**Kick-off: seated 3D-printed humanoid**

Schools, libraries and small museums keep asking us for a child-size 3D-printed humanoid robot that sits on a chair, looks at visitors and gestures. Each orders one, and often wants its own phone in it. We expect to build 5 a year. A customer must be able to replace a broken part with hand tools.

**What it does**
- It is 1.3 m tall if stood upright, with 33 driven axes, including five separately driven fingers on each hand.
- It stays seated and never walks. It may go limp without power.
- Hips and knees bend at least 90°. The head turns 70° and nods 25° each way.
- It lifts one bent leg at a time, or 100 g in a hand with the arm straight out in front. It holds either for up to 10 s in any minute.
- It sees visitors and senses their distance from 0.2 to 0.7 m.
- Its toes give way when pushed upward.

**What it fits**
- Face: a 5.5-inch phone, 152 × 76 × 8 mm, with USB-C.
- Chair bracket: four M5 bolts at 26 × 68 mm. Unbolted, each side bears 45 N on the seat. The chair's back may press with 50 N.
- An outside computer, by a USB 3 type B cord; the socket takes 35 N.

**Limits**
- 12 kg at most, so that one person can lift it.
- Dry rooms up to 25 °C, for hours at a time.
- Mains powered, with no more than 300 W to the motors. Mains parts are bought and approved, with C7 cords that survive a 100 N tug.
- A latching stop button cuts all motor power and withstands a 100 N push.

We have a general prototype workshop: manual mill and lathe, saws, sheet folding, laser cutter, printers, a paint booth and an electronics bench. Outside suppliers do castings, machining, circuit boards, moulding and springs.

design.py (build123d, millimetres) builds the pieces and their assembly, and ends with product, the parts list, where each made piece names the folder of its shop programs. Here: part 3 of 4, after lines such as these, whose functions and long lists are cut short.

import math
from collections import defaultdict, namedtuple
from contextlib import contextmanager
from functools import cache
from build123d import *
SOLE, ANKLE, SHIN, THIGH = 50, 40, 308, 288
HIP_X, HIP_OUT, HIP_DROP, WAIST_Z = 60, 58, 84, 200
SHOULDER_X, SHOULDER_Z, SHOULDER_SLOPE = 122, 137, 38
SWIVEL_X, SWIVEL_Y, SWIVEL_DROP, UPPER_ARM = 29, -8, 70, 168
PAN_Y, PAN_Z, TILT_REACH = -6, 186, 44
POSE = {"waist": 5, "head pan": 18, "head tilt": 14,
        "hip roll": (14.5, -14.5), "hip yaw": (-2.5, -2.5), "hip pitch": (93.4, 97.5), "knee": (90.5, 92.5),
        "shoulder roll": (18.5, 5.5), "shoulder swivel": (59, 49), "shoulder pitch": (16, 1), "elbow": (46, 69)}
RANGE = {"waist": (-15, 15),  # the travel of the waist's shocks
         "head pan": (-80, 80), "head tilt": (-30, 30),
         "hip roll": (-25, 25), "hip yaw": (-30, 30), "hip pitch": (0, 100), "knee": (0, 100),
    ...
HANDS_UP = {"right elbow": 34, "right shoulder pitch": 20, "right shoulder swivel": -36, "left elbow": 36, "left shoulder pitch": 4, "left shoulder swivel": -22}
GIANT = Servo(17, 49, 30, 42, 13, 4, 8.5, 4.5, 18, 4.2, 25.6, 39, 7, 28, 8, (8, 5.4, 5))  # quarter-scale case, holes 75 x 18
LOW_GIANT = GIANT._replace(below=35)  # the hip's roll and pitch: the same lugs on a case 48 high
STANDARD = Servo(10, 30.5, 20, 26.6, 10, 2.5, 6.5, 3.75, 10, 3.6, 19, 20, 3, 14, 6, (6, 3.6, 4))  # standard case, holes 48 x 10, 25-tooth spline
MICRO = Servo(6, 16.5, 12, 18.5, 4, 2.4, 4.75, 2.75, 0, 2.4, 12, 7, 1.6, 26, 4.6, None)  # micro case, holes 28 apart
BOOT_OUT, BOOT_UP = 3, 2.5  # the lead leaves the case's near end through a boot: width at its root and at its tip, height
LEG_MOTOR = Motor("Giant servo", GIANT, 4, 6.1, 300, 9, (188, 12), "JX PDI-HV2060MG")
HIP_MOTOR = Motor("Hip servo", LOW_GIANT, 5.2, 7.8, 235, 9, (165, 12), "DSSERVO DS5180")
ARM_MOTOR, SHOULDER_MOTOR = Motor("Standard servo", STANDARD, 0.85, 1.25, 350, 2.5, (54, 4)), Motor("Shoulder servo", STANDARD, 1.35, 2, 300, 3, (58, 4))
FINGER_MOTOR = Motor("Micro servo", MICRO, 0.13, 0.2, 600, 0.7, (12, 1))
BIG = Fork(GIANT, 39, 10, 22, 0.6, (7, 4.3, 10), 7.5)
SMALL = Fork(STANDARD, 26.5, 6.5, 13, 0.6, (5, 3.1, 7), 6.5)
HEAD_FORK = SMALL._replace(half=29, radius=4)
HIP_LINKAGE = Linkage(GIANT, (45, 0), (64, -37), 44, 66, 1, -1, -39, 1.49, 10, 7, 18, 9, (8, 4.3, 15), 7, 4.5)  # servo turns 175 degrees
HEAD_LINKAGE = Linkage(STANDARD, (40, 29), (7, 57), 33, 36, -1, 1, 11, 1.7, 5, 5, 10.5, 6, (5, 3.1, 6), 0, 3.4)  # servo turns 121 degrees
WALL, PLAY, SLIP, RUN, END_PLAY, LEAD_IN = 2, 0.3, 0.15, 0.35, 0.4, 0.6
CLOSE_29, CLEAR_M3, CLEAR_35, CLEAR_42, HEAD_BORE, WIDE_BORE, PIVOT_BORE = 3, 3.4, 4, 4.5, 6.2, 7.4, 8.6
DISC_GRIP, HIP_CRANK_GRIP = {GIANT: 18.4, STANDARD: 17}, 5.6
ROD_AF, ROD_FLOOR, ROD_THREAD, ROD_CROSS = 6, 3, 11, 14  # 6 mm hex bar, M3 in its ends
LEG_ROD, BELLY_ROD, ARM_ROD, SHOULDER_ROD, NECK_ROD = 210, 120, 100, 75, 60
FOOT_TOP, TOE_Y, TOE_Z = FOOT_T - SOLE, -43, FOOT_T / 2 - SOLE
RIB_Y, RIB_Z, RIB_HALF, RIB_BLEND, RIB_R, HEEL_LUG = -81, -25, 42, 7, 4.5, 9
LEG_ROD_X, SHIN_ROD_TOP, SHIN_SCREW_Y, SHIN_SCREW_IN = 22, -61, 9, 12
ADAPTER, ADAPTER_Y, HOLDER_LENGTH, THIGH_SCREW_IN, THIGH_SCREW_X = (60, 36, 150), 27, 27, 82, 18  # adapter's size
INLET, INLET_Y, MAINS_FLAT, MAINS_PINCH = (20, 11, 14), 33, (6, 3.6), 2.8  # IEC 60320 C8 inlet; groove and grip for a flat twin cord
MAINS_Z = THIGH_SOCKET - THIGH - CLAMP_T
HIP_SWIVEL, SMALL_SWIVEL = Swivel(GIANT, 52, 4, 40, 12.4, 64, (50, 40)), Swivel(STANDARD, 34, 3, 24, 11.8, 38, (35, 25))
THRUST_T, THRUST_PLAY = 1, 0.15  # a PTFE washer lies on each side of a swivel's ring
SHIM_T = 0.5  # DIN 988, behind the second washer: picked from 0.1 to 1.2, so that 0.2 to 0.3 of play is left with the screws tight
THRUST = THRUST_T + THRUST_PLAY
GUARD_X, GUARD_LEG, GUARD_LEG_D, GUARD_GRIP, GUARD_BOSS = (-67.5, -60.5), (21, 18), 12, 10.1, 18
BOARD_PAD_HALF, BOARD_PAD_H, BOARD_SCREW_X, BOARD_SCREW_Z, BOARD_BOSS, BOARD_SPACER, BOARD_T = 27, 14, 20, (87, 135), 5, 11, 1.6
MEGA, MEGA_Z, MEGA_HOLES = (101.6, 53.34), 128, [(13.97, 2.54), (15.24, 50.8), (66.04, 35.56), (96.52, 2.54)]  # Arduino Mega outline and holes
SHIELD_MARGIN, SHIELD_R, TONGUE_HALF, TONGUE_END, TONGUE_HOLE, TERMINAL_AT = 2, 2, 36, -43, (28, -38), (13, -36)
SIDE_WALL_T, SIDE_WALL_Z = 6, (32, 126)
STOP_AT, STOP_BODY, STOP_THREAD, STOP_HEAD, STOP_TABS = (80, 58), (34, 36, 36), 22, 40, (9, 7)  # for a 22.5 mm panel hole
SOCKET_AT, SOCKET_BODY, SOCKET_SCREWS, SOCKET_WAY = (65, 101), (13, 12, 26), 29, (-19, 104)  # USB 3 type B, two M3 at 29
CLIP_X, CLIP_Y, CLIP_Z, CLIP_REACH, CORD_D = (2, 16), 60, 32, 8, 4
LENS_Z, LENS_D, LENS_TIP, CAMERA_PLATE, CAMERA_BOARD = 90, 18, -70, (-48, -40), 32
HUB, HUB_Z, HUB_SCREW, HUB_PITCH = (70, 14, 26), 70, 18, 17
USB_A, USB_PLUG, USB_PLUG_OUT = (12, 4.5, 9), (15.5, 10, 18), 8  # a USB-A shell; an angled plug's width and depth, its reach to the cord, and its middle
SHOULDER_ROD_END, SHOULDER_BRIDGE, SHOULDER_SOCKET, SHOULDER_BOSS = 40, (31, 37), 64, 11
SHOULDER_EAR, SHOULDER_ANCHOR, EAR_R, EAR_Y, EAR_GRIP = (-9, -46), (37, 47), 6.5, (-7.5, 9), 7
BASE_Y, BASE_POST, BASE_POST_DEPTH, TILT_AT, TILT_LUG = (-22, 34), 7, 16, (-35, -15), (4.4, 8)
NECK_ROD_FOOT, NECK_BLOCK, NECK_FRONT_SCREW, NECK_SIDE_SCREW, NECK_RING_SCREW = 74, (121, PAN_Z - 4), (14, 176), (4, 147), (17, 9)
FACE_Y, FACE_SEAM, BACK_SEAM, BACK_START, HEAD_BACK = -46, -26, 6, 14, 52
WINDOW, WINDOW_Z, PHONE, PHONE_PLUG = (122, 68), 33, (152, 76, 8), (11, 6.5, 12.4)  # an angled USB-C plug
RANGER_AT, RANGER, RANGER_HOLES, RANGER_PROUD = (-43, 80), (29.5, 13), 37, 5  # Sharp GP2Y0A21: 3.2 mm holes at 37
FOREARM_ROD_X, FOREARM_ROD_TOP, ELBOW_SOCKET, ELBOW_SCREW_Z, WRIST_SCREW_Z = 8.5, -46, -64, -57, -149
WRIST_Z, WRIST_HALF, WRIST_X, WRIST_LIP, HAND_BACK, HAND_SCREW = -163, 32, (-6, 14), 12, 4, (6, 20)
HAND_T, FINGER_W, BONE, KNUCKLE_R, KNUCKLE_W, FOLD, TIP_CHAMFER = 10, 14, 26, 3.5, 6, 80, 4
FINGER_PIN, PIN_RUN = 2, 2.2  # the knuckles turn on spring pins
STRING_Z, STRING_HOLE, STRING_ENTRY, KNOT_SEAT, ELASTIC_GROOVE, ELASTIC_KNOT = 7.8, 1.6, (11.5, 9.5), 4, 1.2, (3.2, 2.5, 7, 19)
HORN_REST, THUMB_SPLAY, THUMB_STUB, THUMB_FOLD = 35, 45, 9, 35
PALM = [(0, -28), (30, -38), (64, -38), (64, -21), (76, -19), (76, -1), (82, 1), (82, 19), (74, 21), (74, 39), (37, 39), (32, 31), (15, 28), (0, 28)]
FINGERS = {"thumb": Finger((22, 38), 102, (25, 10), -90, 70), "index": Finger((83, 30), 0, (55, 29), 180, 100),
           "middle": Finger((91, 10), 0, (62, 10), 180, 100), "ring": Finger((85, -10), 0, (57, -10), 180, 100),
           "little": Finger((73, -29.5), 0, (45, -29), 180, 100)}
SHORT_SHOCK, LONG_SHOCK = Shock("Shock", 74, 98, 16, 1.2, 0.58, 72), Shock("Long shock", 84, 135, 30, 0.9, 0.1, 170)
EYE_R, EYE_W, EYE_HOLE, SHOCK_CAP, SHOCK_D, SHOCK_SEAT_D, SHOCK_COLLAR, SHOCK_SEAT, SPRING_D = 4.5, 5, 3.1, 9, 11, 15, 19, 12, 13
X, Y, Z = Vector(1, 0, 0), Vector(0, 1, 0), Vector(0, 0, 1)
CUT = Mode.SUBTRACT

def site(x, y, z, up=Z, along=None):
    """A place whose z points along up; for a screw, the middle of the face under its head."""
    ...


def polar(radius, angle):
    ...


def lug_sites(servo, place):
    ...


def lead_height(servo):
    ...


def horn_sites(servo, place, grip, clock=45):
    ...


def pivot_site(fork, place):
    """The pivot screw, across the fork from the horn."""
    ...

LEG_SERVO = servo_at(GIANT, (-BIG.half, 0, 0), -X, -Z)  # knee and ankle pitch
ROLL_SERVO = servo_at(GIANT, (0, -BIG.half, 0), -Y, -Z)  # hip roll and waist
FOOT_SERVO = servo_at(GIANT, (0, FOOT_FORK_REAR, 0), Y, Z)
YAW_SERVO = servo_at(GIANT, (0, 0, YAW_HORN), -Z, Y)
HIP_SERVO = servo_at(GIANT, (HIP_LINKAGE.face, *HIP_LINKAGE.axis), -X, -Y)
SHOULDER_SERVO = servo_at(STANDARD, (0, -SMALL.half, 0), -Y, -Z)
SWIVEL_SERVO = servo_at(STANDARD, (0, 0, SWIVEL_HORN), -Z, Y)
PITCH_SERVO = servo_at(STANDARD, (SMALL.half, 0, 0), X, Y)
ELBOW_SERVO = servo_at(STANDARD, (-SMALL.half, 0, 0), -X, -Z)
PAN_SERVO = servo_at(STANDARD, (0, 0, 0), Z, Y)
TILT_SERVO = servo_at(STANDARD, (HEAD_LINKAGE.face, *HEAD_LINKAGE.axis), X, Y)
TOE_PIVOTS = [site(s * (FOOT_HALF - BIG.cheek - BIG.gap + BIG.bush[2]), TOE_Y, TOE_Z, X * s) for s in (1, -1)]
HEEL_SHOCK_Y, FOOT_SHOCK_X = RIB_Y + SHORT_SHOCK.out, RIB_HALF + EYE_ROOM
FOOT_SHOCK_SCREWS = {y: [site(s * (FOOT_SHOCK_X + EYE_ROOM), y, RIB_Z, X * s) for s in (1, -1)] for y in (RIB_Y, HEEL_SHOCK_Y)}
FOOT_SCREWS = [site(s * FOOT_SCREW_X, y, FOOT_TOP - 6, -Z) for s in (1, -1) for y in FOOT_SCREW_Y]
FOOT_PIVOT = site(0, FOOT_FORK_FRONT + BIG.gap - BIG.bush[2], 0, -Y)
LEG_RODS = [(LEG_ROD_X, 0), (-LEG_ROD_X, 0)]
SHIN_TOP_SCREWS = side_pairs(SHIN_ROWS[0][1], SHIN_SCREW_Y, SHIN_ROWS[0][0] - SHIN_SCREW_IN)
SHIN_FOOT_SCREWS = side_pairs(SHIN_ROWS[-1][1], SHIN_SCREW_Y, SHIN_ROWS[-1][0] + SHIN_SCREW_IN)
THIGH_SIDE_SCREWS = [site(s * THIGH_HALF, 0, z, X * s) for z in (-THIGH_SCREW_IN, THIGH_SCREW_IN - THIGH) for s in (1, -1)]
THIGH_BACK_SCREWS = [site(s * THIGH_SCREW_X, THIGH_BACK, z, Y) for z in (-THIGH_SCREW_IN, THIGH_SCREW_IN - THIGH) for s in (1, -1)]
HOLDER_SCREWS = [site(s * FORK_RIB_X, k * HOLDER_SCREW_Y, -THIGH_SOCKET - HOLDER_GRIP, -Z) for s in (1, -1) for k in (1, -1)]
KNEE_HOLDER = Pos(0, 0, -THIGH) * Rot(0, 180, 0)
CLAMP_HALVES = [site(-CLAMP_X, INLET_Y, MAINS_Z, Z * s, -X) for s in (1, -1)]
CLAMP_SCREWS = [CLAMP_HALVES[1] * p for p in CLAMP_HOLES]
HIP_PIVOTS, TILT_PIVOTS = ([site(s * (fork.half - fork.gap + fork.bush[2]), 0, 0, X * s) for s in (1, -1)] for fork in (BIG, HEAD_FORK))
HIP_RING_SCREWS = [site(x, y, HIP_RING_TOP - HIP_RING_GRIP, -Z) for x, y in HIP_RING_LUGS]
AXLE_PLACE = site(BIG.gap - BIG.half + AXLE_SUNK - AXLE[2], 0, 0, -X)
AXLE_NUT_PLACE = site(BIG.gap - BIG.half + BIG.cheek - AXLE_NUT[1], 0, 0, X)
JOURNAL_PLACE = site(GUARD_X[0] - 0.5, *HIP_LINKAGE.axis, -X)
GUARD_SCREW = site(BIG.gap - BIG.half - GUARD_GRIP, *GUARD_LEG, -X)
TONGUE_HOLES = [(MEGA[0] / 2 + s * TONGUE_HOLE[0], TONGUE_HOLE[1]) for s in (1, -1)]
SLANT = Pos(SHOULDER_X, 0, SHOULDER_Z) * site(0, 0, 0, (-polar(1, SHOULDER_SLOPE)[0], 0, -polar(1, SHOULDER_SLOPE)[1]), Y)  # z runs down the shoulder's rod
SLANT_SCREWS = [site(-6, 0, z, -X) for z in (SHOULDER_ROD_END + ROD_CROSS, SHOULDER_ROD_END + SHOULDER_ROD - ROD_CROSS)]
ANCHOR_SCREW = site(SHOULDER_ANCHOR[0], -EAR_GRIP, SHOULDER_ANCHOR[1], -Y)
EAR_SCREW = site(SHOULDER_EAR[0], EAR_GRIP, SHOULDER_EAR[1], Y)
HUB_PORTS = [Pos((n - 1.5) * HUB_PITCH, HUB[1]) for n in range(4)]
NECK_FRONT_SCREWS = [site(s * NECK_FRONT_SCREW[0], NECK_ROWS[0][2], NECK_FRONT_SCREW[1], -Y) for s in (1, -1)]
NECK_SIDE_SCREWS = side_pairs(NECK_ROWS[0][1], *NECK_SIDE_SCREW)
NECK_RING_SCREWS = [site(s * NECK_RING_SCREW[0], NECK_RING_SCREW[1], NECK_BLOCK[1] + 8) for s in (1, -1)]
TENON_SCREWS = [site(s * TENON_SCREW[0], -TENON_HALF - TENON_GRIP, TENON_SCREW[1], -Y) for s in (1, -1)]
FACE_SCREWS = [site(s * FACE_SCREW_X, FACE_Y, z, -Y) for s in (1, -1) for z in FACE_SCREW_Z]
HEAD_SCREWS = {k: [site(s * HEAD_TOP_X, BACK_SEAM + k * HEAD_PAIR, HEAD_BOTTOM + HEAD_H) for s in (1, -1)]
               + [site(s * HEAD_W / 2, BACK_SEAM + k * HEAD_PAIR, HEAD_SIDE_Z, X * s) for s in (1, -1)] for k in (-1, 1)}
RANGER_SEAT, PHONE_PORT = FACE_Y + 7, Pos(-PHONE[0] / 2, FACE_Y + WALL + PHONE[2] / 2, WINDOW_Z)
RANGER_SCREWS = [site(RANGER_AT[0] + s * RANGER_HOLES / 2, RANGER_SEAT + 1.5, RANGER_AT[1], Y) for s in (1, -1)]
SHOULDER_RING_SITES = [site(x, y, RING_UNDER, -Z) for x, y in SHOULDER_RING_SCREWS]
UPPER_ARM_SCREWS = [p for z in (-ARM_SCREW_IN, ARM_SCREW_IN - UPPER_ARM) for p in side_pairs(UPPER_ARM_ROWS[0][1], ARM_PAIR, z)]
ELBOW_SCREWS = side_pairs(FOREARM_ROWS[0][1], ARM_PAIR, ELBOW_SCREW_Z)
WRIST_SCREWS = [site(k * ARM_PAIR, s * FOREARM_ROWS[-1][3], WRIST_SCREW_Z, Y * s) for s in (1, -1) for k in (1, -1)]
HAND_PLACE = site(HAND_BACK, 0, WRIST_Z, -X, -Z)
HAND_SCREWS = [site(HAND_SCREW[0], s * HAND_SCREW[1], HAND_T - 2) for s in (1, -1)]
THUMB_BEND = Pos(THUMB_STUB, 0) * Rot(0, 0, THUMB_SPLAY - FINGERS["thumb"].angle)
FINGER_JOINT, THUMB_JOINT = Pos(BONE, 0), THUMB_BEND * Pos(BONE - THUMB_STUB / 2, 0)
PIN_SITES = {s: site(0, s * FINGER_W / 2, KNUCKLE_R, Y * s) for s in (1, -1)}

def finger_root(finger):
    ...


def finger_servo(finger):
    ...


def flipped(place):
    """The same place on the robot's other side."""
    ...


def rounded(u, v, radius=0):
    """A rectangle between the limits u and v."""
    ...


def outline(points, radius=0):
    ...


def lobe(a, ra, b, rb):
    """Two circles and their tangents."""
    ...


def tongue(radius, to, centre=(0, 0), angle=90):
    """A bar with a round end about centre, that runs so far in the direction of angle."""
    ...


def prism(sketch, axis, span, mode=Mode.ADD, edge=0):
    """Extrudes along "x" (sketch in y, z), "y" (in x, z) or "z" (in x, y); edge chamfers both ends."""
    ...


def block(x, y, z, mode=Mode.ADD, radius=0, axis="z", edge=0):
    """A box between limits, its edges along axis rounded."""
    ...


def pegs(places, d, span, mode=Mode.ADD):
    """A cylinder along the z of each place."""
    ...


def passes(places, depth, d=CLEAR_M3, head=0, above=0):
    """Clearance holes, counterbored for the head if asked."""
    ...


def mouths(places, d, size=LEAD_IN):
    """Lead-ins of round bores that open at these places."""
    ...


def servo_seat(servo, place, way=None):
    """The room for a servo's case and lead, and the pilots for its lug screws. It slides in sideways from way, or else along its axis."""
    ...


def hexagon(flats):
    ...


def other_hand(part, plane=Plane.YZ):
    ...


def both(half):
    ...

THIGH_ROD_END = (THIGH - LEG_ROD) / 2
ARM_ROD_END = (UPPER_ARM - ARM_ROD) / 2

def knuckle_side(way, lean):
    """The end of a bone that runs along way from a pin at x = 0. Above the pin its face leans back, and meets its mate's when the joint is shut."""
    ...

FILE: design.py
def bone_end(way, length, lean=FOLD / 2):
    """The end with the tongue (way 1) or the fork (-1), on a pin at x = 0. A corner of the tongue meets the fork's floor when the joint is straight."""
    gap = KNUCKLE_R + PLAY
    with BuildPart() as end:
        with BuildSketch(mode=Mode.PRIVATE) as side:
            add(outline(knuckle_side(way, lean) + [(way * length, HAND_T), (way * length, 0)]))
            with Locations((0, KNUCKLE_R)):
                Circle(KNUCKLE_R)
            if way > 0:
                add(rounded((0.1 - gap, 0), (0, 2)))
        prism(side.sketch, "y", both(FINGER_W / 2))
        for span in [(s * KNUCKLE_W / 2, s * FINGER_W) for s in (1, -1)] if way > 0 else [both(KNUCKLE_W / 2 + PLAY)]:
            prism(tongue(gap, HAND_T, (0, KNUCKLE_R), -90), "y", span, CUT)
        pegs([PIN_SITES[1]], PIN_RUN if way > 0 else FINGER_PIN, (0, -FINGER_W), CUT)
    return end.part


def cord_ways(place, span, groove=None):
    """Along the place's x: the string's hole near the palm side, and the groove of the elastic cord on the back."""
    pegs([place * site(0, 0, STRING_Z, X)], STRING_HOLE, span, CUT)
    extrude(Plane(place) * rounded(groove or span, both(ELASTIC_GROOVE / 2)), amount=ELASTIC_GROOVE, dir=Z, mode=CUT)


def knot_pocket(place):
    pegs([place], ELASTIC_KNOT[0], (0, ELASTIC_KNOT[1]), CUT)


def make_finger_link():
    with BuildPart() as link:
        add(bone_end(1, BONE / 2))
        add(FINGER_JOINT * bone_end(-1, BONE / 2))
        cord_ways(Pos(), (-BONE, BONE))
    return link.part


def make_finger_tip():
    with BuildPart() as tip:
        add(bone_end(1, BONE))
        fillet(tip.edges().filter_by(Axis.Z).group_by(Axis.X)[-1], 2.5)
        prism(outline([(BONE, HAND_T - TIP_CHAMFER), (BONE, HAND_T), (BONE - TIP_CHAMFER, HAND_T)]), "y", both(FINGER_W), CUT)
        cord_ways(Pos(), (0, BONE), (-BONE, ELASTIC_KNOT[3]))
        knot_pocket(Pos(ELASTIC_KNOT[3], 0))
        block((BONE - KNOT_SEAT, BONE), both(STRING_HOLE / 2 + PLAY), (STRING_Z - STRING_HOLE / 2 - PLAY, HAND_T), CUT)  # seat of the string's knot
    return tip.part


@cache
def make_left_thumb_link():
    """Its first pin lies along the palm, so that it swings up against the index finger."""
    reach = BONE - THUMB_STUB / 2
    with BuildPart() as fork:
        add(bone_end(-1, reach, THUMB_FOLD - FOLD / 2))
        block((-BONE, KNUCKLE_R + 0.1), both(FINGER_W / 2), (-1, HAND_T + 1), Mode.INTERSECT, radius=2)
    with BuildPart() as link:
        add(bone_end(1, THUMB_STUB))
        add(THUMB_JOINT * fork.part)
        pegs([THUMB_BEND], FINGER_W, (0, HAND_T))
        for span in [(s * KNUCKLE_W / 2, s * FINGER_W) for s in (1, -1)]:
            prism(tongue(KNUCKLE_R + PLAY, HAND_T, (0, KNUCKLE_R), -90), "y", span, CUT)
        with BuildSketch(mode=Mode.PRIVATE) as wedge:
            add(outline([(0, HAND_T), *knuckle_side(1, FOLD / 2)[1:]]))
            with Locations((0, KNUCKLE_R)):
                Circle(KNUCKLE_R, mode=CUT)
        prism(wedge.sketch, "y", both(FINGER_W), CUT)
        cord_ways(Pos(), (-BONE, THUMB_STUB))
        cord_ways(THUMB_BEND, (0, BONE))
        pegs([THUMB_BEND], STRING_HOLE + 1.4, (STRING_Z - STRING_HOLE, HAND_T), CUT)  # the string is threaded round the bend here
        pegs([THUMB_BEND], STRING_HOLE + 1.4, (0, ELASTIC_GROOVE), CUT)
    return link.part


def make_right_thumb_link():
    return other_hand(make_left_thumb_link(), Plane.XZ)


@cache
def make_left_hand():
    """Each string dives through it from its horn on the back, and runs on through the finger near the palm side."""
    back, turn = STRING_ENTRY
    with BuildPart() as palm:
        prism(outline(PALM), "z", (0, HAND_T))
        for finger in FINGERS.values():
            root = finger_root(finger)
            add(root * bone_end(-1, back + 1))
            cord_ways(root, (-turn, 0), (-ELASTIC_KNOT[2], 0))
            knot_pocket(root * Pos(-ELASTIC_KNOT[2], 0))
            pegs([root * site(-back, 0, 0, (back - turn, 0, STRING_Z), Y)], STRING_HOLE + END_PLAY, (-1, HAND_T + 1), CUT)
            servo_seat(MICRO, finger_servo(finger))
        passes(HAND_SCREWS, HAND_T, head=HEAD_BORE, above=3)
    return palm.part


def make_right_hand():
    return other_hand(make_left_hand(), Plane.XZ)


# ======== Rods

def hex_rod(length, cross=False):
    """Along z from 0, flats facing y; tapped M3 in both ends, or across near them."""
    with BuildPart() as rod:
        with BuildSketch():
            RegularPolygon(ROD_AF / 2, 6, major_radius=False)
        extrude(amount=length)
        if cross:
            pegs([site(0, 0, z, Y) for z in (ROD_CROSS, length - ROD_CROSS)], 3, both(ROD_AF), CUT)
        else:
            ends = [site(0, 0, 0, -Z), site(0, 0, length)]
            pegs(ends, 3, (0, -ROD_THREAD), CUT)
            pegs(ends, 2.5, (0, -ROD_THREAD - 2), CUT)
    return rod.part


def make_leg_rod():
    return hex_rod(LEG_ROD)


def make_belly_rod():
    return hex_rod(BELLY_ROD)


def make_arm_rod():
    return hex_rod(ARM_ROD)


def make_shoulder_rod():
    return hex_rod(SHOULDER_ROD, cross=True)


def make_neck_rod():
    return hex_rod(NECK_ROD)


def shield_corners():
    """The Mega's outline, and below it a tongue for the terminals, shunts and switches."""
    (w, h), left, right = MEGA, MEGA[0] / 2 - TONGUE_HALF, MEGA[0] / 2 + TONGUE_HALF
    return [(0, -SHIELD_MARGIN), (left, -SHIELD_MARGIN), (left, TONGUE_END), (right, TONGUE_END), (right, -SHIELD_MARGIN), (w, -SHIELD_MARGIN), (w, h + SHIELD_MARGIN), (0, h + SHIELD_MARGIN)]


def make_servo_shield():
    with BuildPart() as board:
        prism(outline(shield_corners(), SHIELD_R), "z", (0, BOARD_T))
        pegs([Pos(x, y) for x, y in MEGA_HOLES + TONGUE_HOLES], 3.2, (-1, 3), CUT)
    return board.part


# ======== Bought parts

def servo_case(servo):
    half, ends = servo.width / 2, (-servo.near, servo.far)
    tower = servo.horn_top - servo.horn_t - (2 if servo is MICRO else 3)
    with BuildPart() as case:
        block(ends, both(half), (-servo.below, servo.top), radius=half / 8, edge=half / 20)
        block((-servo.near - servo.lug_out, servo.far + servo.lug_out), both(half - 0.4), (0, servo.lug), radius=1)
        pegs([Pos()], servo.width * 0.76, (0, tower))
        if servo is not MICRO:
            block((half * 1.2, servo.far - half * 0.5), both(half * 0.6), (servo.top - 0.5, servo.top + 1), CUT, 1)  # the label's field
            case_screws = [Pos(x, y, -servo.below) for x in (3.5 - servo.near, servo.far - 3.5) for y in both(half - 3.5)]
            pegs(case_screws, 4.4, (0, 1.2), CUT)
            pegs(case_screws, 3.4, (0, 1.2))
            with Locations(*[Pos(x, y, servo.lug) * Rot(0, 0, 45) for x in ends for y in both(half)]):  # the gear cover's bevelled corners
                Box(0.4 * half, 0.4 * half, servo.top, align=(Align.CENTER, Align.CENTER, Align.MIN), mode=CUT)
            for z in (-servo.below * 0.8, -servo.below * 0.12):  # seams of the three-part case
                for s in (1, -1):
                    block(ends, (s * half, s * (half - 0.3)), (z, z + 0.4), CUT)
            root, tip, height = (size / 2 for size in servo.boot)
            prism(outline([(-servo.near, root), (-servo.near - BOOT_OUT, tip), (-servo.near - BOOT_OUT, -tip), (-servo.near, -root)]), "z",
                  (lead_height(servo) - height, lead_height(servo) + height))
        pegs(lug_sites(servo, Pos()), servo.hole_d, (1, -servo.lug), CUT)
        pegs([Pos()], servo.shaft_d + 0.08, (-2, tower), CUT)
    return case.part


def servo_output(servo):
    """The output shaft with its horn."""
    under = servo.horn_top - servo.horn_t
    with BuildPart() as output:
        pegs([Pos()], servo.shaft_d, (-1.9, under))
        if servo is MICRO:
            prism(lobe((0, 0), servo.horn_d / 2, (0, servo.circle / 2), 2), "z", (under, servo.horn_top))
            pegs([Pos(0, r) for r in (7, 10, servo.circle / 2)], 1.2, (under, 20), CUT)
        else:
            pegs([Pos()], servo.shaft_d * 1.5, (under - 2.5, under))
            pegs([Pos()], servo.horn_d, (under, servo.horn_top))
            pegs(horn_sites(servo, Pos(), 0), 3, (0, -servo.horn_t), CUT)
        pegs([Pos()], servo.shaft_d * 0.6, (servo.horn_top - 1, servo.horn_top), CUT)
    return output.part

def screw(d, length, head_d, head_h, kind="pan", washer=0):
    """Origin under the head, or under its captive washer. Kinds: pan, tapping, socket, button."""
    r, lift = d / 2, 0.7 if washer else 0
    tip = [(0, -length), (0.1 * d, -length), (r, 0.8 * d - length)] if kind == "tapping" else [(0, -length), (0.38 * d, -length), (r, 0.12 * d - length)]
    collar = [(washer / 2, 0), (washer / 2, lift), (head_d / 2, lift)] if washer else [(head_d / 2, 0)]
    crown = [(head_d / 2, lift + head_h * 0.9), (head_d * 0.45, lift + head_h)] if kind == "socket" else [(head_d / 2, lift + head_h * 0.46), (head_d * 0.3, lift + head_h)]
    with BuildPart() as part:
        with BuildSketch(Plane.XZ):
            add(outline([*tip, (r, 0), *collar, *crown, (0, lift + head_h)]))
        revolve(axis=Axis.Z)
        with BuildSketch(Plane.XY.offset(lift + head_h)):
            if kind in ("socket", "button"):
                RegularPolygon(d * (0.4 if kind == "socket" else 0.31), 6, major_radius=False)
            else:
                Rectangle(head_d * 0.52, head_d * 0.14)
                Rectangle(head_d * 0.14, head_d * 0.52)
        extrude(amount=-head_h * 0.55, mode=CUT)
    return part.part


def spacer(outside, bore, length):
    """From z = 0 down."""
    with BuildPart() as part:
        pegs([Pos()], outside, (0, -length))
        pegs([Pos()], bore, (0, -length), CUT)
    return part.part


def thrust_washer(swivel):
    return spacer(swivel.flange_d, swivel.hub_d, THRUST_T)


def make_finger_pin():
    """From z = 0 down."""
    with BuildPart() as pin:
        with BuildSketch(mode=Mode.PRIVATE) as wall:
            Circle(FINGER_PIN / 2)
        prism(wall.sketch, "z", (0, -FINGER_W), edge=0.2)
        pegs([Pos()], FINGER_PIN - 0.8, (0, -FINGER_W), CUT)
    return pin.part


def lock_nut(d, flats, steel, height):
    with BuildPart() as nut:
        prism(hexagon(flats), "z", (0, steel))
        pegs([Pos()], flats - 0.4, (steel, height))
        pegs([Pos()], d, (0, height), CUT)
    return nut.part


def shock_eye(way):
    prism(tongue(EYE_R, 0.1, angle=90 * way), "y", both(EYE_W / 2))
    block(both(2.5), both(EYE_W / 2), (0, way * (SHOCK_CAP + 1.5)))
    pegs([site(0, 0, 0, Y)], EYE_HOLE, both(EYE_W), CUT)


def shock_body(shock):
    end = shock.shut - SHOCK_SEAT - 1
    with BuildPart() as body:
        shock_eye(1)
        pegs([Pos()], SHOCK_D, (SHOCK_CAP, end))
        pegs([Pos()], SHOCK_SEAT_D - 1, (SHOCK_CAP, SHOCK_COLLAR - 4))
        pegs([Pos()], SHOCK_SEAT_D, (SHOCK_COLLAR - 3, SHOCK_COLLAR))
        pegs([Pos()], 8.1, (end - 3, end - 6 - shock.out + shock.shut), CUT)
        pegs([Pos()], 3.08, (end - 4, end), CUT)
    return body.part


def shock_rod(shock):
    """Origin in its eye; it runs down z to the piston."""
    piston = shock.shut - SHOCK_SEAT - 4 - shock.out
    with BuildPart() as rod:
        shock_eye(-1)
        pegs([Pos()], SHOCK_SEAT_D, (2 - SHOCK_SEAT, -SHOCK_SEAT))
        pegs([Pos()], 3, (-SHOCK_SEAT, piston))
        pegs([Pos()], 8, (piston, piston - 3))
    return rod.part


def shock_spring(shock, length):
    """Between the collar and the seat of a shock that stands at that length."""
    height = length - SHOCK_SEAT - SHOCK_COLLAR - shock.wire
    with BuildPart() as spring:
        with BuildLine():
            coil = Helix(height / shock.coils, height, SPRING_D / 2, center=(0, 0, SHOCK_COLLAR + shock.wire / 2))
        with BuildSketch(Plane(coil @ 0, z_dir=coil % 0)):
            Circle(shock.wire / 2)
        sweep(is_frenet=True)
    return spring.part


def make_power_adapter():
    w, d, length = ADAPTER
    with BuildPart() as adapter:
        block(both(w / 2), both(d / 2), both(length / 2), radius=4, edge=1)
        with Locations((0, INLET_Y - ADAPTER_Y, -length / 2)):
            add(extrude(rounded(both(INLET[0] / 2), both(INLET[1] / 2), 4), amount=INLET[2], mode=Mode.PRIVATE), mode=CUT)
    return adapter.part


def make_mains_plug():
    """An angled IEC 60320 C7 plug; origin in the mouth of the inlet, cord toward -x."""
    w, d, depth = INLET
    cord = MAINS_Z + (THIGH + ADAPTER[2]) / 2
    with BuildPart() as plug:
        block(both(w / 2), both(d / 2), (0, depth), radius=4)
        block(both(w / 2 + 1), both(d / 2 + 1), (cord - 5, 0), radius=4)
        pegs([site(0, 0, cord, -X)], 7, (0, 26))
    return plug.part


def make_controller():
    with BuildPart() as board:
        block((0, MEGA[0]), (0, MEGA[1]), (0, BOARD_T))
        block((-6, 10), (32, 44), (BOARD_T, 12))  # USB socket
        block((-2, 11), (3, 12), (BOARD_T, 12))  # supply jack
        block((45, 59), (20, 34), (BOARD_T, 3))  # processor
        for x, y in (((17.6, 87.6), (49.5, 52.1)), ((26.7, 92.6), (1.3, 3.8)), ((92.7, 97.8), (6.3, 52.1))):  # sockets at 2.54 pitch
            block(x, y, (BOARD_T, BOARD_T + 8.4))
            block((x[0] + 0.6, x[1] - 0.6), (y[0] + 0.6, y[1] - 0.6), (BOARD_T + 1, 12), CUT)
        pegs([Pos(x, y) for x, y in MEGA_HOLES], 3.2, (-1, 3), CUT)
    return board.part


def make_stop_switch():
    """The contact block, behind the panel at z = 0, with four tabs on its back."""
    w, h, depth = STOP_BODY
    with BuildPart() as switch:
        block(both(w / 2), both(h / 2), (6 - depth, 0), radius=2, edge=0.8)
        with Locations((0, 0, 3 - depth)), GridLocations(2 * STOP_TABS[0], 2 * STOP_TABS[1], 2, 2):
            Box(8, 5, 6)
        pegs([Pos()], STOP_THREAD, (0, -10), CUT)
    return switch.part


def make_stop_button():
    """Its barrel screws through the panel into the contact block; origin under its collar."""
    r, barrel = STOP_HEAD / 2, STOP_THREAD / 2
    with BuildPart() as button:
        with BuildSketch(Plane.XZ):
            add(outline([(0, -SIDE_WALL_T - 8), (barrel - 1, -SIDE_WALL_T - 8), (barrel, -SIDE_WALL_T - 7), (barrel, 0), (15, 0), (15, 9), (12, 10), (12, 16), (r, 17), (r, 23),
                         (r - 4, 27), (8, 29), (0, 29.5)]))
        revolve(axis=Axis.Z)
    return button.part


def make_usb_socket():
    """The moulded end of the hub's lead, with its flange behind the panel at z = 0."""
    w, h, depth = SOCKET_BODY
    with BuildPart() as socket:
        block(both(w / 2), both(h / 2), (-depth, SIDE_WALL_T), radius=1)
        prism(lobe((0, -SOCKET_SCREWS / 2), 4, (0, SOCKET_SCREWS / 2), 4), "z", (-6, 0))
        pegs([Pos(0, y) for y in both(SOCKET_SCREWS / 2)], 3, (-6, 0), CUT)
        block(both(4.2), both(5.2), (SIDE_WALL_T - 9, SIDE_WALL_T), CUT)
    return socket.part


def make_cord_clip():
    """A P-clip: its loop lies along y, and its two tabs on z = 0."""
    loop = site(0, 0, CORD_D / 2 + 1.2, Y)
    with BuildPart() as clip:
        pegs([loop], CORD_D + 2.4, both(4.5))
        prism(tongue(4.5, CLIP_REACH, (CLIP_REACH, 0), 180), "z", (0, 2.4))
        pegs([loop], CORD_D, both(5), CUT)
        pegs([Pos(CLIP_REACH, 0)], CLEAR_M3, (0, 3), CUT)
    return clip.part


def make_phone():
    w, h, t = PHONE
    with BuildPart() as phone:
        block(both(w / 2), (0, t), both(h / 2), radius=7, axis="y", edge=0.5)
        block((-w / 2, 7 - w / 2), (t / 2 - 1.3, t / 2 + 1.3), both(4.2), CUT, 1.2, "x")  # USB-C
    return phone.part


def make_phone_plug():
    """Origin in the mouth of the phone's socket; its cord leaves along y."""
    length, t, w = PHONE_PLUG
    with BuildPart() as plug:
        block((0, 6.6), both(1.3), both(4.2), radius=1.2, axis="x")
        block((-length, 0), both(t / 2), both(w / 2), radius=2, axis="x")
        pegs([site(3.5 - length, 0, 0, Y)], 5, (0, 12))
    return plug.part


def make_rangefinder():
    """Origin under its ears; it looks along -y."""
    (w, h), front = RANGER, FACE_Y - RANGER_PROUD - RANGER_SEAT
    with BuildPart() as ranger:
        block(both(w / 2), (front + 2, 1.5), both(h / 2), radius=3, axis="y")
        prism(lobe((-RANGER_HOLES / 2, 0), 3.5, (RANGER_HOLES / 2, 0), 3.5), "y", (0, 1.5))
        for x in ((-14, -6), (2, 14)):
            block(x, (front, front + 3), both(h / 2 - 2), radius=2, axis="y")
        pegs([site(-10.2, front, 0, -Y), site(9, front, 0, -Y)], 6, (0, -0.8), CUT)
        pegs([site(s * RANGER_HOLES / 2, 0, 0, Y) for s in (1, -1)], 3.2, (-1, 2), CUT)
    return ranger.part


def make_webcam():
    """Origin on its board's front; it looks along z."""
    tip = CAMERA_PLATE[1] - LENS_TIP
    with BuildPart() as webcam:
        block(both(CAMERA_BOARD / 2), both(CAMERA_BOARD / 2), (-BOARD_T, 0), radius=2)
        block(both(9), both(9), (-6, 0))
        pegs([Pos()], LENS_D, (0, tip - 5))
        pegs([Pos()], LENS_D - 2, (tip - 5, tip))
        pegs([Pos()], 9.5, (tip - 4, tip), CUT)
        mouths([Pos(0, 0, tip)], 9.5)
        for z in (tip - 7, tip - 9):  # grooves of the focusing ring
            with Locations((0, 0, z)):
                Torus(LENS_D / 2, 0.4, mode=CUT)
        pegs([Pos(s * 13, k * 13) for s in (1, -1) for k in (1, -1)], 2.4, (1, -3), CUT)
    return webcam.part


def make_extension_plug():
    with BuildPart() as plug:
        block(both(5), both(2), (-14, 4), radius=0.5)
        block(both(4), both(1.4), (4, 14))
    return plug.part


def make_usb_hub():
    w, d, h = HUB
    with BuildPart() as hub:
        block(both(w / 2), (0, d), both(h / 2), radius=3, axis="y")
        prism(lobe((0, -HUB_SCREW), 5, (0, HUB_SCREW), 5), "y", (0, 2.5))
        with Locations(*HUB_PORTS):  # USB-A, between their spring tongues
            Box(USB_A[0], USB_A[2], USB_A[1], align=(Align.CENTER, Align.MAX, Align.CENTER), mode=CUT)
        pegs([site(0, 0, s * HUB_SCREW, Y) for s in (1, -1)], CLEAR_M3, (-1, 3), CUT)
    return hub.part


def make_usb_plug():
    """Origin in the mouth of the port; its cord leaves along z."""
    (w, t, depth), (width, thick, reach) = USB_A, USB_PLUG
    with BuildPart() as plug:
        block(both(w / 2), (-depth, USB_PLUG_OUT), both(t / 2))
        block(both(width / 2), (USB_PLUG_OUT - thick / 2, USB_PLUG_OUT + thick / 2), (-thick / 2, thick), radius=2, axis="x", edge=0.8)
        pegs([Pos(0, USB_PLUG_OUT)], 6, (0, reach))
    return plug.part


# ======== The robot put together

COPIES, BODIES, STEPS = defaultdict(list), {"pelvis": []}, [[]]
JOINTS, DRIVES, LOOPS, COUPLES, SPRINGS, JOINS, TOOLS, SPRING_SHAPES, LINKS = [], [], [], [], [], [], [], {}, {}
SIDES = {1: "left", -1: "right"}
# Screws into aluminium that clamp a print go in with thread lock
ROD_SCREW, HORN_SCREW, LONG_HORN_SCREW, DISC_SCREW, CRANK_SCREW = (f"{name} screw, thread lock" for name in ("Rod", "Horn", "Long horn", "Disc", "Crank"))


def listed(vector, digits=4):
    return [round(v, digits) for v in vector]


class Link:
    """A frame on a body. On the right side (side = -1) it mirrors what is drawn for the left."""

    def __init__(self, body, frame, side=1):
        self.body, self.frame, self.side = body, frame, side

    def at(self, place):
        return self.frame * (place if self.side > 0 else flipped(place))

    def point(self, *p):
        return self.at(Pos(*p)).position

    def way(self, direction):
        return self.point(direction) - self.frame.position

    def shifted(self, *p):
        return Link(self.body, self.frame * Pos(Vector(*p).X * self.side, Vector(*p).Y, Vector(*p).Z), self.side)

    def facing(self, side):
        return Link(self.body, self.frame, side)

    def handed(self, name):
        return f"{SIDES[self.side].capitalize()} {name}"


def register(name, body, place):
    COPIES[name].append(place)
    BODIES.setdefault(body, []).append(f"{name}-{len(COPIES[name])}")
    return BODIES[body][-1]


def step(names, way=None, travel=40):
    STEPS[-1].append({"put": names} | ({"from": listed(way, 6), "travel": travel} if way else {}))
    return names


def put(name, link, place=Pos(), way=None, travel=40):
    """A piece that is the same on both sides, or is drawn for this side."""
    world = link.frame * Pos(link.side * place.position.X, place.position.Y, place.position.Z) * Rot(*place.orientation)
    return step([register(name, link.body, world)], way and link.way(way), travel)[0]


def put_turned(name, link, places, way=None, travel=40):
    """Copies that are turned round for the right side."""
    return step([register(name, link.body, link.at(p)) for p in places], way and link.way(way), travel)


def drive_in(name, link, places, travel=24):
    """Screws and spacers go in along their own axes; those that point the same way, in one step."""
    rows = defaultdict(list)
    for place in places:
        rows[tuple(listed(Plane(place).z_dir, 5))].append(place)
    return [copy for way, row in rows.items() for copy in put_turned(name, link, row, Vector(way), travel)]


@contextmanager
def group(name, link, way, travel, first=None):
    """What is built aside, and then brought in from that way; first is a short move next to its place."""
    STEPS.append([])
    yield
    steps = STEPS.pop()
    STEPS[-1].append({"group": name, "steps": steps})
    if first:
        STEPS[-1].append({"put": [f"@{name}"], "path": [listed(link.way(first)), listed(link.way(way * travel))]})
    else:
        step([f"@{name}"], link.way(way), travel)


def hinge(name, parent, at, axis, angle=None, body=None):
    """The frames before and after a joint: on the parent, and on the link that it moves."""
    side, before = parent.side, parent.shifted(*at)
    full = name if name.startswith(("waist", "head")) else f"{SIDES[side]} {name}"
    if angle is None:
        angle = POSE[name] if full == name else POSE[name][side < 0]
    own = Vector(axis.X, side * axis.Y, side * axis.Z)
    after = Link(body if full == name else f"{SIDES[side]} {body}", before.frame * Location((0, 0, 0), own, angle), side)
    JOINTS.append({"name": full, "type": "hinge", "on": parent.body, "moves": after.body, "at": listed(before.frame.position),
                   "axis": listed(before.facing(1).way(own), 6)} | ({"range": [round(v - angle, 2) for v in RANGE[name]]} if name in RANGE else {}))
    after.joint = full
    LINKS[after.body] = after
    return before, after


def fit_servo(motor, joint, case_link, case_place, horn_link, horn_place, way=None, ratio=1):
    """Slides a servo into its seat and screws down its lugs."""
    pair = [register(motor.name, case_link.body, case_link.at(case_place)), register(f"{motor.name} output", horn_link.body, horn_link.at(horn_place))]
    step(pair, case_link.way(way or Plane(case_place).z_dir), 70)
    drive_in({GIANT: "Giant lug screw", LOW_GIANT: "Giant lug screw", STANDARD: "Lug screw", MICRO: "Micro lug screw"}[motor.servo], case_link, lug_sites(motor.servo, case_place), 30)
    DRIVES.append({"joint": joint, "by": pair, "rated": round(motor.rated * ratio, 2), "peak": round(motor.peak * ratio, 2), "speed": round(motor.speed / ratio)})
    return pair


def fit_washer(name, swivel, link, servo, second=False):
    """The thrust washer on the disc's flange, or the one beyond the ring."""
    rise = swivel.height - SHIM_T - THRUST_PLAY if second else swivel.flange_t + THRUST
    drive_in(name, link, [servo * Pos(0, 0, swivel.servo.horn_top + rise)], 20)


def fit_shim(name, swivel, link, servo):
    """It lies at the hub's end, against the piece that is screwed on there."""
    drive_in(name, link, [servo * Pos(0, 0, swivel.servo.horn_top + swivel.height)], 20)


def linkage_frames(name, linkage, carrier, moved, turn):
    """The crank and the link, each along its own y, when the lever on the moved link is turned so far about x."""
    pin = Vector(0, *linkage.pin).rotate(Axis.X, turn) - Vector(0, *linkage.axis)
    spread = math.acos((linkage.crank ** 2 + pin.length ** 2 - linkage.link ** 2) / (2 * linkage.crank * pin.length))
    crank_angle = math.degrees(math.atan2(pin.Z, pin.Y) + linkage.side * spread)
    reach = pin - Vector(0, *polar(linkage.crank, crank_angle))
    _, crank = hinge(f"{name} crank", carrier, (0, *linkage.axis), X, crank_angle, f"{name} crank")
    _, link = hinge(f"{name} link", crank, (0, linkage.crank, 0), X, math.degrees(math.atan2(reach.Z, reach.Y)) - crank_angle, f"{name} link")
    LOOPS.append({"between": [link.body, moved.body], "at": listed(moved.point(0, *linkage.pin)), "axis": listed(moved.way(X), 6)})
    return crank, link


def fit_crank(name, linkage, motor, joint, carrier, servo, crank, screw_name, grip, way=None):
    """The servo on its posts, and the crank on its horn."""
    place = site(linkage.face, 0, 0, X * linkage.out, Y)
    horn = place * Pos(0, 0, -linkage.servo.horn_top) * Rot(0, 0, 45)
    fit_servo(motor, joint, carrier, servo, crank, horn, way, linkage.ratio)
    put_turned(f"{name} crank", crank, [place], X * linkage.out)
    drive_in(screw_name, crank, horn_sites(linkage.servo, horn, grip), 16)


def fit_link(name, linkage, crank, link, moved, lever_t):
    """The link, and at each end a spacer, a bolt and a lock nut."""
    out = X * linkage.out
    face, length = linkage.face + linkage.out * linkage.crank_t, linkage.bush[2] - linkage.sunk
    put_turned(f"{name} link", link, [site(face + linkage.out * (length - linkage.link_t) / 2, 0, 0, out, Y)], out, 12)
    for on, pin, thick in ((crank, (linkage.crank, 0), linkage.crank_t), (moved, linkage.pin, lever_t)):
        head = site(face + linkage.out * length, *pin, out)
        drive_in(f"{name} link spacer", on, [head], linkage.bush[2] + 3)
        drive_in(f"{name} link screw", on, [head], 26)
        drive_in(f"{name} link nut", on, [site(face - linkage.out * thick, *pin, -out)], 8)


def fit_pivots(fork, link, places):
    """Each screw clamps a spacer to the block, and the cheek turns on the spacer."""
    drive_in("Pivot spacer" if fork is BIG else "Small pivot spacer", link, places, 14)
    drive_in("Pivot screw" if fork is BIG else "Small pivot screw", link, places)


def close_fork(fork, block_link, fork_link, place, pivot=None, long=False):
    name = LONG_HORN_SCREW if long else "Giant horn screw" if fork is BIG else HORN_SCREW
    drive_in(name, fork_link, horn_sites(fork.servo, place, fork.cheek if long else fork.grip), 20)
    fit_pivots(fork, block_link, [pivot or pivot_site(fork, place)])


def put_rods(name, link, places, way, travel=40):
    put_turned(name, link, [p * Rot(0, 0, 90) for p in places], way, travel)


def draw_rods(link, ends):
    """Screws into rods' ends; each place's z points along its rod."""
    drive_in(ROD_SCREW, link, [p * site(0, 0, -ROD_FLOOR, -Z) for p in ends], 20)


def fit_shock(shock, name, body_link, body_eye, rod_link, rod_eye, axis, way):
    a, b, across = body_link.point(*body_eye), rod_link.point(*rod_eye), body_link.way(axis)
    length, along = (b - a).length, (b - a).normalized()
    place, case, rod = site(*a, along, across.cross(along)), f"{name} shock", f"{name} shock rod"
    spring = "Toe shock spring" if "toe" in name else f"{name.capitalize()} shock spring"
    SPRING_SHAPES[spring] = (shock, length)
    parts = step([register(f"{shock.name} body", case, place), register(f"{shock.name} rod", rod, place * Pos(0, 0, length)), register(spring, case, place)], way, 40)
    JOINTS.append({"name": f"{name} shock eye", "type": "hinge", "on": body_link.body, "moves": case, "at": listed(a), "axis": listed(across, 6)})
    JOINTS.append({"name": f"{name} shock", "type": "slide", "on": case, "moves": rod, "at": listed(b), "axis": listed(along, 6),
                   "range": [round(shock.shut - length, 2), round(shock.out - length, 2)]})
    LOOPS.append({"between": [rod, rod_link.body], "at": listed(b), "axis": listed(across, 6)})
    SPRINGS.append({"copy": parts[2], "from": [case, listed(a + along * SHOCK_COLLAR)], "to": [rod, listed(b - along * SHOCK_SEAT)]})
    return parts


def leg_frames(pelvis):
    """The ankle's two angles follow from the sole lying flat."""
    on_pelvis, hip = hinge("hip roll", pelvis, (HIP_X, 0, 0), -Y, body="hip block")
    on_hip, yaw = hinge("hip yaw", hip, (HIP_OUT, 0, 0), Z, body="hip bracket")
    bracket, thigh = hinge("hip pitch", yaw, (0, 0, -HIP_DROP), -X, body="thigh")
    on_thigh, shin = hinge("knee", thigh, (0, 0, -THIGH), X, body="shin")
    up = Vector(*[shin.way(v).Z for v in (X, Y, Z)])
    on_shin, ankle = hinge("ankle pitch", shin, (0, 0, -SHIN), X, math.degrees(math.atan2(-up.Y, up.Z)), "ankle")
    on_ankle, foot = hinge("ankle roll", ankle, (0, 0, -ANKLE), Y, math.degrees(math.asin(up.X)), "foot")
    return on_pelvis, hip, on_hip, yaw, bracket, thigh, on_thigh, shin, on_shin, ankle, on_ankle, foot


def build_foot(foot):
    side = SIDES[foot.side]
    _, toe = hinge("toe", foot, (0, TOE_Y, TOE_Z), -X, 0, "toe")
    toe = toe.shifted(0, -TOE_Y, -TOE_Z)
    put("Heel", foot)
    put("Toe", toe, way=-Y)
    fit_pivots(BIG, toe, TOE_PIVOTS)
    put("Foot fork", foot, way=Z)
    drive_in("Foot screw", foot, FOOT_SCREWS)
    for s, name in ((1, "outer"), (-1, "inner")):
        fit_shock(SHORT_SHOCK, f"{side} toe {name}", foot, (s * FOOT_SHOCK_X, HEEL_SHOCK_Y, RIB_Z), toe, (s * FOOT_SHOCK_X, RIB_Y, RIB_Z), X, foot.way(X * s))
    drive_in("Small pivot screw", foot, FOOT_SHOCK_SCREWS[HEEL_SHOCK_Y])
    drive_in("Small pivot screw", toe, FOOT_SHOCK_SCREWS[RIB_Y])


def build_leg(pelvis):
    on_pelvis, hip, on_hip, yaw, bracket, thigh, on_thigh, shin, on_shin, ankle, on_ankle, foot = leg_frames(pelvis)
    side, yaw_horn = SIDES[pelvis.side], YAW_SERVO * Rot(0, 0, 45)
    crank, link = linkage_frames("hip", HIP_LINKAGE, bracket, thigh, -POSE["hip pitch"][pelvis.side < 0])

    with group(f"{side} hip", hip, X, 60):
        put(hip.handed("hip block"), hip)
        fit_servo(HIP_MOTOR, hip.joint, hip, ROLL_SERVO, on_pelvis, ROLL_SERVO)
        fit_servo(LEG_MOTOR, yaw.joint, on_hip, YAW_SERVO, yaw, yaw_horn, X)
        put_turned("Hip disc", yaw, [yaw_horn * Pos(0, 0, GIANT.horn_top)], -Z)
        fit_washer("Hip thrust washer", HIP_SWIVEL, on_hip, YAW_SERVO)
        put_turned("Hip ring", hip, [Pos()], -Z)
        drive_in("Long pivot screw", hip, HIP_RING_SCREWS, 30)
        fit_washer("Hip thrust washer", HIP_SWIVEL, on_hip, YAW_SERVO, True)
        fit_shim("Hip shim", HIP_SWIVEL, yaw, YAW_SERVO)
        put(hip.handed("hip bracket"), bracket, way=-Z)
        drive_in("Hip disc screw", yaw, horn_sites(GIANT, yaw_horn, DISC_GRIP[GIANT]), 60)
        drive_in("Hip link nut", bracket, [AXLE_NUT_PLACE], 8)
        fit_crank("Hip", HIP_LINKAGE, HIP_MOTOR, thigh.joint, bracket, HIP_SERVO, crank, ROD_SCREW, HIP_CRANK_GRIP, -Z)
    close_fork(BIG, hip, on_pelvis, ROLL_SERVO, long=True)

    with group(f"{side} thigh", thigh, -Z, 80):
        put(thigh.handed("hip fork"), thigh)
        tops = [site(x, y, -THIGH_ROD_END, -Z) for x, y in LEG_RODS]
        put_rods("Leg rod", thigh, tops, -Z)
        draw_rods(thigh, tops)
        put("Adapter holder", thigh, way=-Z, travel=200)
        drive_in("Foot screw", thigh, HOLDER_SCREWS)
        adapter = put("Power adapter", thigh, Pos(0, ADAPTER_Y, -THIGH / 2), -Z)
        with group(f"{side} knee fork", thigh, -Z, 70):
            put_turned("Knee fork", on_thigh, [Pos()])
            put("Adapter holder", thigh, KNEE_HOLDER, Z)
            drive_in("Foot screw", thigh, [KNEE_HOLDER * p for p in HOLDER_SCREWS])
        draw_rods(on_thigh, [site(x, y, THIGH_ROD_END) for x, y in LEG_RODS])
        JOINS.append([put("Mains plug", thigh, Pos(0, INLET_Y, -(THIGH + ADAPTER[2]) / 2), -Z, 25), adapter, "press"])
        for half in CLAMP_HALVES:
            put_turned("Cord clamp", thigh.facing(1), [half], -X, 25)
        drive_in("Extra long screw", thigh.facing(1), CLAMP_SCREWS)
        put("Thigh front shell", thigh, way=-Y, travel=60)
        put("Thigh back shell", thigh, way=Y, travel=60)
        drive_in("Shell screw", thigh, THIGH_SIDE_SCREWS + THIGH_BACK_SCREWS)
    fit_pivots(BIG, bracket, HIP_PIVOTS[:1])
    fit_link("Hip", HIP_LINKAGE, crank, link, thigh, BIG.cheek)
    drive_in("Hip axle", bracket, [AXLE_PLACE], 32)
    put(hip.handed("hip guard"), bracket, way=-X, travel=26)
    drive_in("Hip axle screw", bracket, [site(GUARD_X[0], 0, 0, -X)], 42)
    drive_in("Long pivot screw", bracket, [GUARD_SCREW], 46)
    journal = Pos(0, -HIP_LINKAGE.axis[0]) * JOURNAL_PLACE
    drive_in("Hip link spacer", crank, [journal], 18)
    drive_in("Long pivot screw", crank, [journal], 28)

    with group(f"{side} shin", thigh, -Z, 60):
        put(shin.handed("knee block"), shin)
        tops = [site(x, y, SHIN_ROD_TOP, -Z) for x, y in LEG_RODS]
        put_rods("Leg rod", shin, tops, -Z)
        draw_rods(shin, tops)
        fit_servo(LEG_MOTOR, shin.joint, shin, LEG_SERVO, on_thigh, LEG_SERVO, Y)
        put("Shin shell", shin, way=-Z, travel=215)
        put_turned("Ankle fork", on_shin, [Pos()], -Z)
        draw_rods(shin, [site(x, y, SHIN_ROD_TOP - LEG_ROD) for x, y in LEG_RODS])
        drive_in("Shell screw", shin, SHIN_TOP_SCREWS + SHIN_FOOT_SCREWS)
    close_fork(BIG, shin, on_thigh, LEG_SERVO)

    with group(f"{side} ankle", shin, -Z, 60):
        put(ankle.handed("ankle block"), ankle)
        fit_servo(LEG_MOTOR, ankle.joint, ankle, LEG_SERVO, on_shin, LEG_SERVO)
        fit_servo(LEG_MOTOR, foot.joint, on_ankle, FOOT_SERVO, foot, FOOT_SERVO)
    close_fork(BIG, ankle, on_shin, LEG_SERVO)
    with group(f"{side} foot", foot, -Z, 60):
        build_foot(foot)
    close_fork(BIG, on_ankle, foot, FOOT_SERVO, FOOT_PIVOT)

def fit_finger(forearm, name, hand):
    """Two bones on spring pins."""
    finger, flip, joint = FINGERS[name], forearm.side, f"{SIDES[forearm.side]} {name}"
    servo, root, thumb = HAND_PLACE * finger_servo(finger), HAND_PLACE * finger_root(finger), name == "thumb"
    second, pin = root * (THUMB_JOINT if thumb else FINGER_JOINT), PIN_SITES[1 if finger.root[1] > 0 else -1]
    horn, link, tip = (Link(f"{joint} {part}", forearm.frame, flip) for part in ("horn", "link", "tip"))
    fit_servo(FINGER_MOTOR, f"{joint} servo", forearm, servo, horn, servo * Rot(0, 0, HORN_REST + 90 * flip))
    JOINTS.append({"name": f"{joint} servo", "type": "hinge", "on": forearm.body, "moves": horn.body, "at": listed(forearm.at(servo).position),
                   "axis": listed(forearm.way(X) * flip, 6), "range": [0, finger.pull], "after": HANDS_UP})
    with group(joint, forearm, Plane(root).x_dir, 12):
        bones = put_turned(forearm.handed("thumb link") if thumb else "Finger link", link, [root]) + put_turned("Finger tip", tip, [second], Plane(second).x_dir, 12)
        JOINS.append([*drive_in("Finger pin", link, [second * pin], 16), bones[0], "press"])
    JOINS.append([*drive_in("Finger pin", forearm, [root * pin], 16), hand, "press"])
    for knuckle, on, moved, place, fold in zip(("root", "knuckle"), (forearm, link), (link, tip), (root, second), (FOLD, THUMB_FOLD if thumb else FOLD)):
        JOINTS.append({"name": f"{joint} {knuckle}", "type": "hinge", "on": on.body, "moves": moved.body, "at": listed(forearm.at(place * Pos(0, 0, KNUCKLE_R)).position),
                       "axis": listed(forearm.way(-Plane(place).y_dir) * flip, 6), "range": [0, fold]})
        COUPLES.append({"follows": f"{joint} {knuckle}", "drive": f"{joint} servo", "ratio": round(fold / finger.pull, 3), "cable": True})


def build_hand(forearm):
    hand = put_turned(forearm.handed("hand"), forearm, [HAND_PLACE])[0]
    for name in ("middle", "ring", "index", "little", "thumb"):  # in this order each pin has a free way in
        fit_finger(forearm, name, hand)
    TOOLS.append({"on": hand, "at": listed(forearm.at(HAND_PLACE * Pos(76, 0, HAND_T)).position), "payload_kg": 0.1})


def build_arm(chest):
    side = SIDES[chest.side]
    on_chest, shoulder = hinge("shoulder roll", chest, (SHOULDER_X, 0, SHOULDER_Z), -Y, body="shoulder block")
    on_shoulder, swivel = hinge("shoulder swivel", shoulder, (SWIVEL_X, SWIVEL_Y, 0), -Z, body="swivel")
    holder, upper = hinge("shoulder pitch", swivel, (0, 0, -SWIVEL_DROP), -X, body="upper arm")
    on_upper, forearm = hinge("elbow", upper, (0, 0, -UPPER_ARM), -X, body="forearm")
    outward = -Plane(SLANT).z_dir

    put_rods("Shoulder rod", chest, [SLANT * Pos(0, 0, SHOULDER_ROD_END)], outward)
    put_turned("Shoulder fork", chest, [SLANT], outward)
    drive_in(HORN_SCREW, chest, [SLANT * p for p in SLANT_SCREWS])
    fit_shock(LONG_SHOCK, f"{side} shoulder", shoulder, (SHOULDER_EAR[0], 0, SHOULDER_EAR[1]), chest, (SHOULDER_ANCHOR[0], 0, SHOULDER_ANCHOR[1]), Y, chest.way(X))
    drive_in("Long screw", chest, [ANCHOR_SCREW])
    with group(f"{side} shoulder", chest, outward, 60):
        put(shoulder.handed("shoulder block"), shoulder)
        fit_servo(SHOULDER_MOTOR, shoulder.joint, shoulder, SHOULDER_SERVO, chest, SLANT * ELBOW_SERVO)
        fit_servo(SHOULDER_MOTOR, swivel.joint, on_shoulder, SWIVEL_SERVO, swivel, SWIVEL_SERVO, X)
        put_turned("Swivel disc", swivel, [SWIVEL_SERVO * Pos(0, 0, STANDARD.horn_top)], -Z)
        fit_washer("Thrust washer", SMALL_SWIVEL, on_shoulder, SWIVEL_SERVO)
        put(shoulder.handed("shoulder ring"), shoulder, way=-Z)
        drive_in("Small pivot screw", shoulder, SHOULDER_RING_SITES[:1])
        drive_in("Long screw", shoulder, SHOULDER_RING_SITES[1:])
        fit_washer("Thrust washer", SMALL_SWIVEL, on_shoulder, SWIVEL_SERVO, True)
        fit_shim("Swivel shim", SMALL_SWIVEL, swivel, SWIVEL_SERVO)
        put(holder.handed("swivel holder"), holder, way=-Z)
        drive_in(DISC_SCREW, swivel, horn_sites(STANDARD, SWIVEL_SERVO, DISC_GRIP[STANDARD]), 50)
        fit_servo(SHOULDER_MOTOR, upper.joint, holder, PITCH_SERVO, upper, PITCH_SERVO, -Z)
    close_fork(SMALL, shoulder, chest, SLANT * ELBOW_SERVO, pivot_site(SMALL, SHOULDER_SERVO))
    drive_in("Long screw", shoulder, [EAR_SCREW])

    with group(f"{side} upper arm", upper, -Z, 40):
        put_turned("Arm fork", upper, [Rot(0, 180, 0)])
        top = [site(0, 0, -ARM_ROD_END, -Z)]
        put_rods("Arm rod", upper, top, -Z)
        draw_rods(upper, top)
        put("Upper arm shell", upper, way=-Z, travel=105)
        put_turned("Arm fork", on_upper, [Pos()], -Z)
        draw_rods(on_upper, [Pos(0, 0, ARM_ROD_END)])
        drive_in("Shell screw", upper, UPPER_ARM_SCREWS)
    close_fork(SMALL, holder, upper, PITCH_SERVO)

    with group(f"{side} forearm", upper, -Y, 50, Vector(0, -3, -4.8)):  # the horn dips under its saddle
        put(forearm.handed("elbow block"), forearm)
        top = [site(FOREARM_ROD_X, 0, FOREARM_ROD_TOP, -Z)]
        put_rods("Arm rod", forearm, top, -Z)
        draw_rods(forearm, top)
        fit_servo(ARM_MOTOR, forearm.joint, forearm, ELBOW_SERVO, on_upper, ELBOW_SERVO, -Y)
        put("Forearm shell", forearm, way=-Z, travel=115)
        put_turned("Wrist", forearm, [Pos()], -Z)
        draw_rods(forearm, [site(FOREARM_ROD_X, 0, FOREARM_ROD_TOP - ARM_ROD)])
        drive_in("Shell screw", forearm, ELBOW_SCREWS + WRIST_SCREWS)
    close_fork(SMALL, forearm, on_upper, ELBOW_SERVO)
    with group(f"{side} hand", forearm, *((X - Y, 150, -Z * (WRIST_LIP + 2)) if forearm.side > 0 else (-Y, 120))):  # each has its own way between the thighs
        build_hand(forearm)
    drive_in("Long screw", forearm, [HAND_PLACE * p for p in HAND_SCREWS], 45)


def build_head(chest):
    on_neck, pan = hinge("head pan", chest, (0, PAN_Y, PAN_Z), Z, body="head base")
    on_base, tilted = hinge("head tilt", pan, (0, -TILT_REACH, SMALL_SWIVEL.height + HEAD_FORK.radius), X, body="head")
    crank, link = linkage_frames("head", HEAD_LINKAGE, on_base, tilted, POSE["head tilt"])
    head = LINKS["head"] = tilted.shifted(0, -TILT_AT[0], -TILT_AT[1])
    put("Neck block", chest, way=Z)
    draw_rods(chest, [site(0, 0, NECK_ROD_FOOT + NECK_ROD, -Z)])
    drive_in("Long screw", chest, TENON_SCREWS, 40)
    fit_servo(ARM_MOTOR, pan.joint, on_neck, PAN_SERVO, pan, PAN_SERVO)
    put("Neck shell", chest, way=Z, travel=75)
    drive_in("Shell screw", chest, NECK_FRONT_SCREWS + NECK_SIDE_SCREWS)
    put_turned("Swivel disc", pan, [PAN_SERVO * Pos(0, 0, STANDARD.horn_top)], Z)
    fit_washer("Thrust washer", SMALL_SWIVEL, on_neck, PAN_SERVO)
    put("Neck ring", chest, way=Z)
    drive_in("Long screw", chest, NECK_RING_SCREWS)
    fit_washer("Thrust washer", SMALL_SWIVEL, on_neck, PAN_SERVO, True)
    fit_shim("Swivel shim", SMALL_SWIVEL, pan, PAN_SERVO)
    put("Head base", on_base, Pos(0, TILT_REACH), Z)
    drive_in(DISC_SCREW, pan, horn_sites(STANDARD, PAN_SERVO, DISC_GRIP[STANDARD]), 30)
    fit_crank("Head", HEAD_LINKAGE, ARM_MOTOR, tilted.joint, on_base, TILT_SERVO, crank, CRANK_SCREW, HEAD_LINKAGE.crank_t, Z)
    put("Screen mount", head, way=-Y)
    fit_pivots(HEAD_FORK, tilted, TILT_PIVOTS)
    fit_link("Head", HEAD_LINKAGE, crank, link, tilted, HEAD_LINKAGE.crank_t)
    with group("face", head, -Y, 50):
        put("Face shell", head)
        put("Rangefinder", head, Pos(RANGER_AT[0], RANGER_SEAT, RANGER_AT[1]), Y)
        drive_in("Micro screw", head, RANGER_SCREWS)
        with group("phone", head, Y, 40):
            phone = put("Phone", head, Pos(0, FACE_Y + WALL, WINDOW_Z))
            JOINS.append([put("Phone plug", head, PHONE_PORT, -X, 10), phone, "press"])
    drive_in("Extra long screw", head, FACE_SCREWS)
    put("Head ring shell", head, way=Y, travel=80)
    put("Head back shell", head, way=Y, travel=60)
    drive_in("Shell screw", head, HEAD_SCREWS[-1] + HEAD_SCREWS[1])
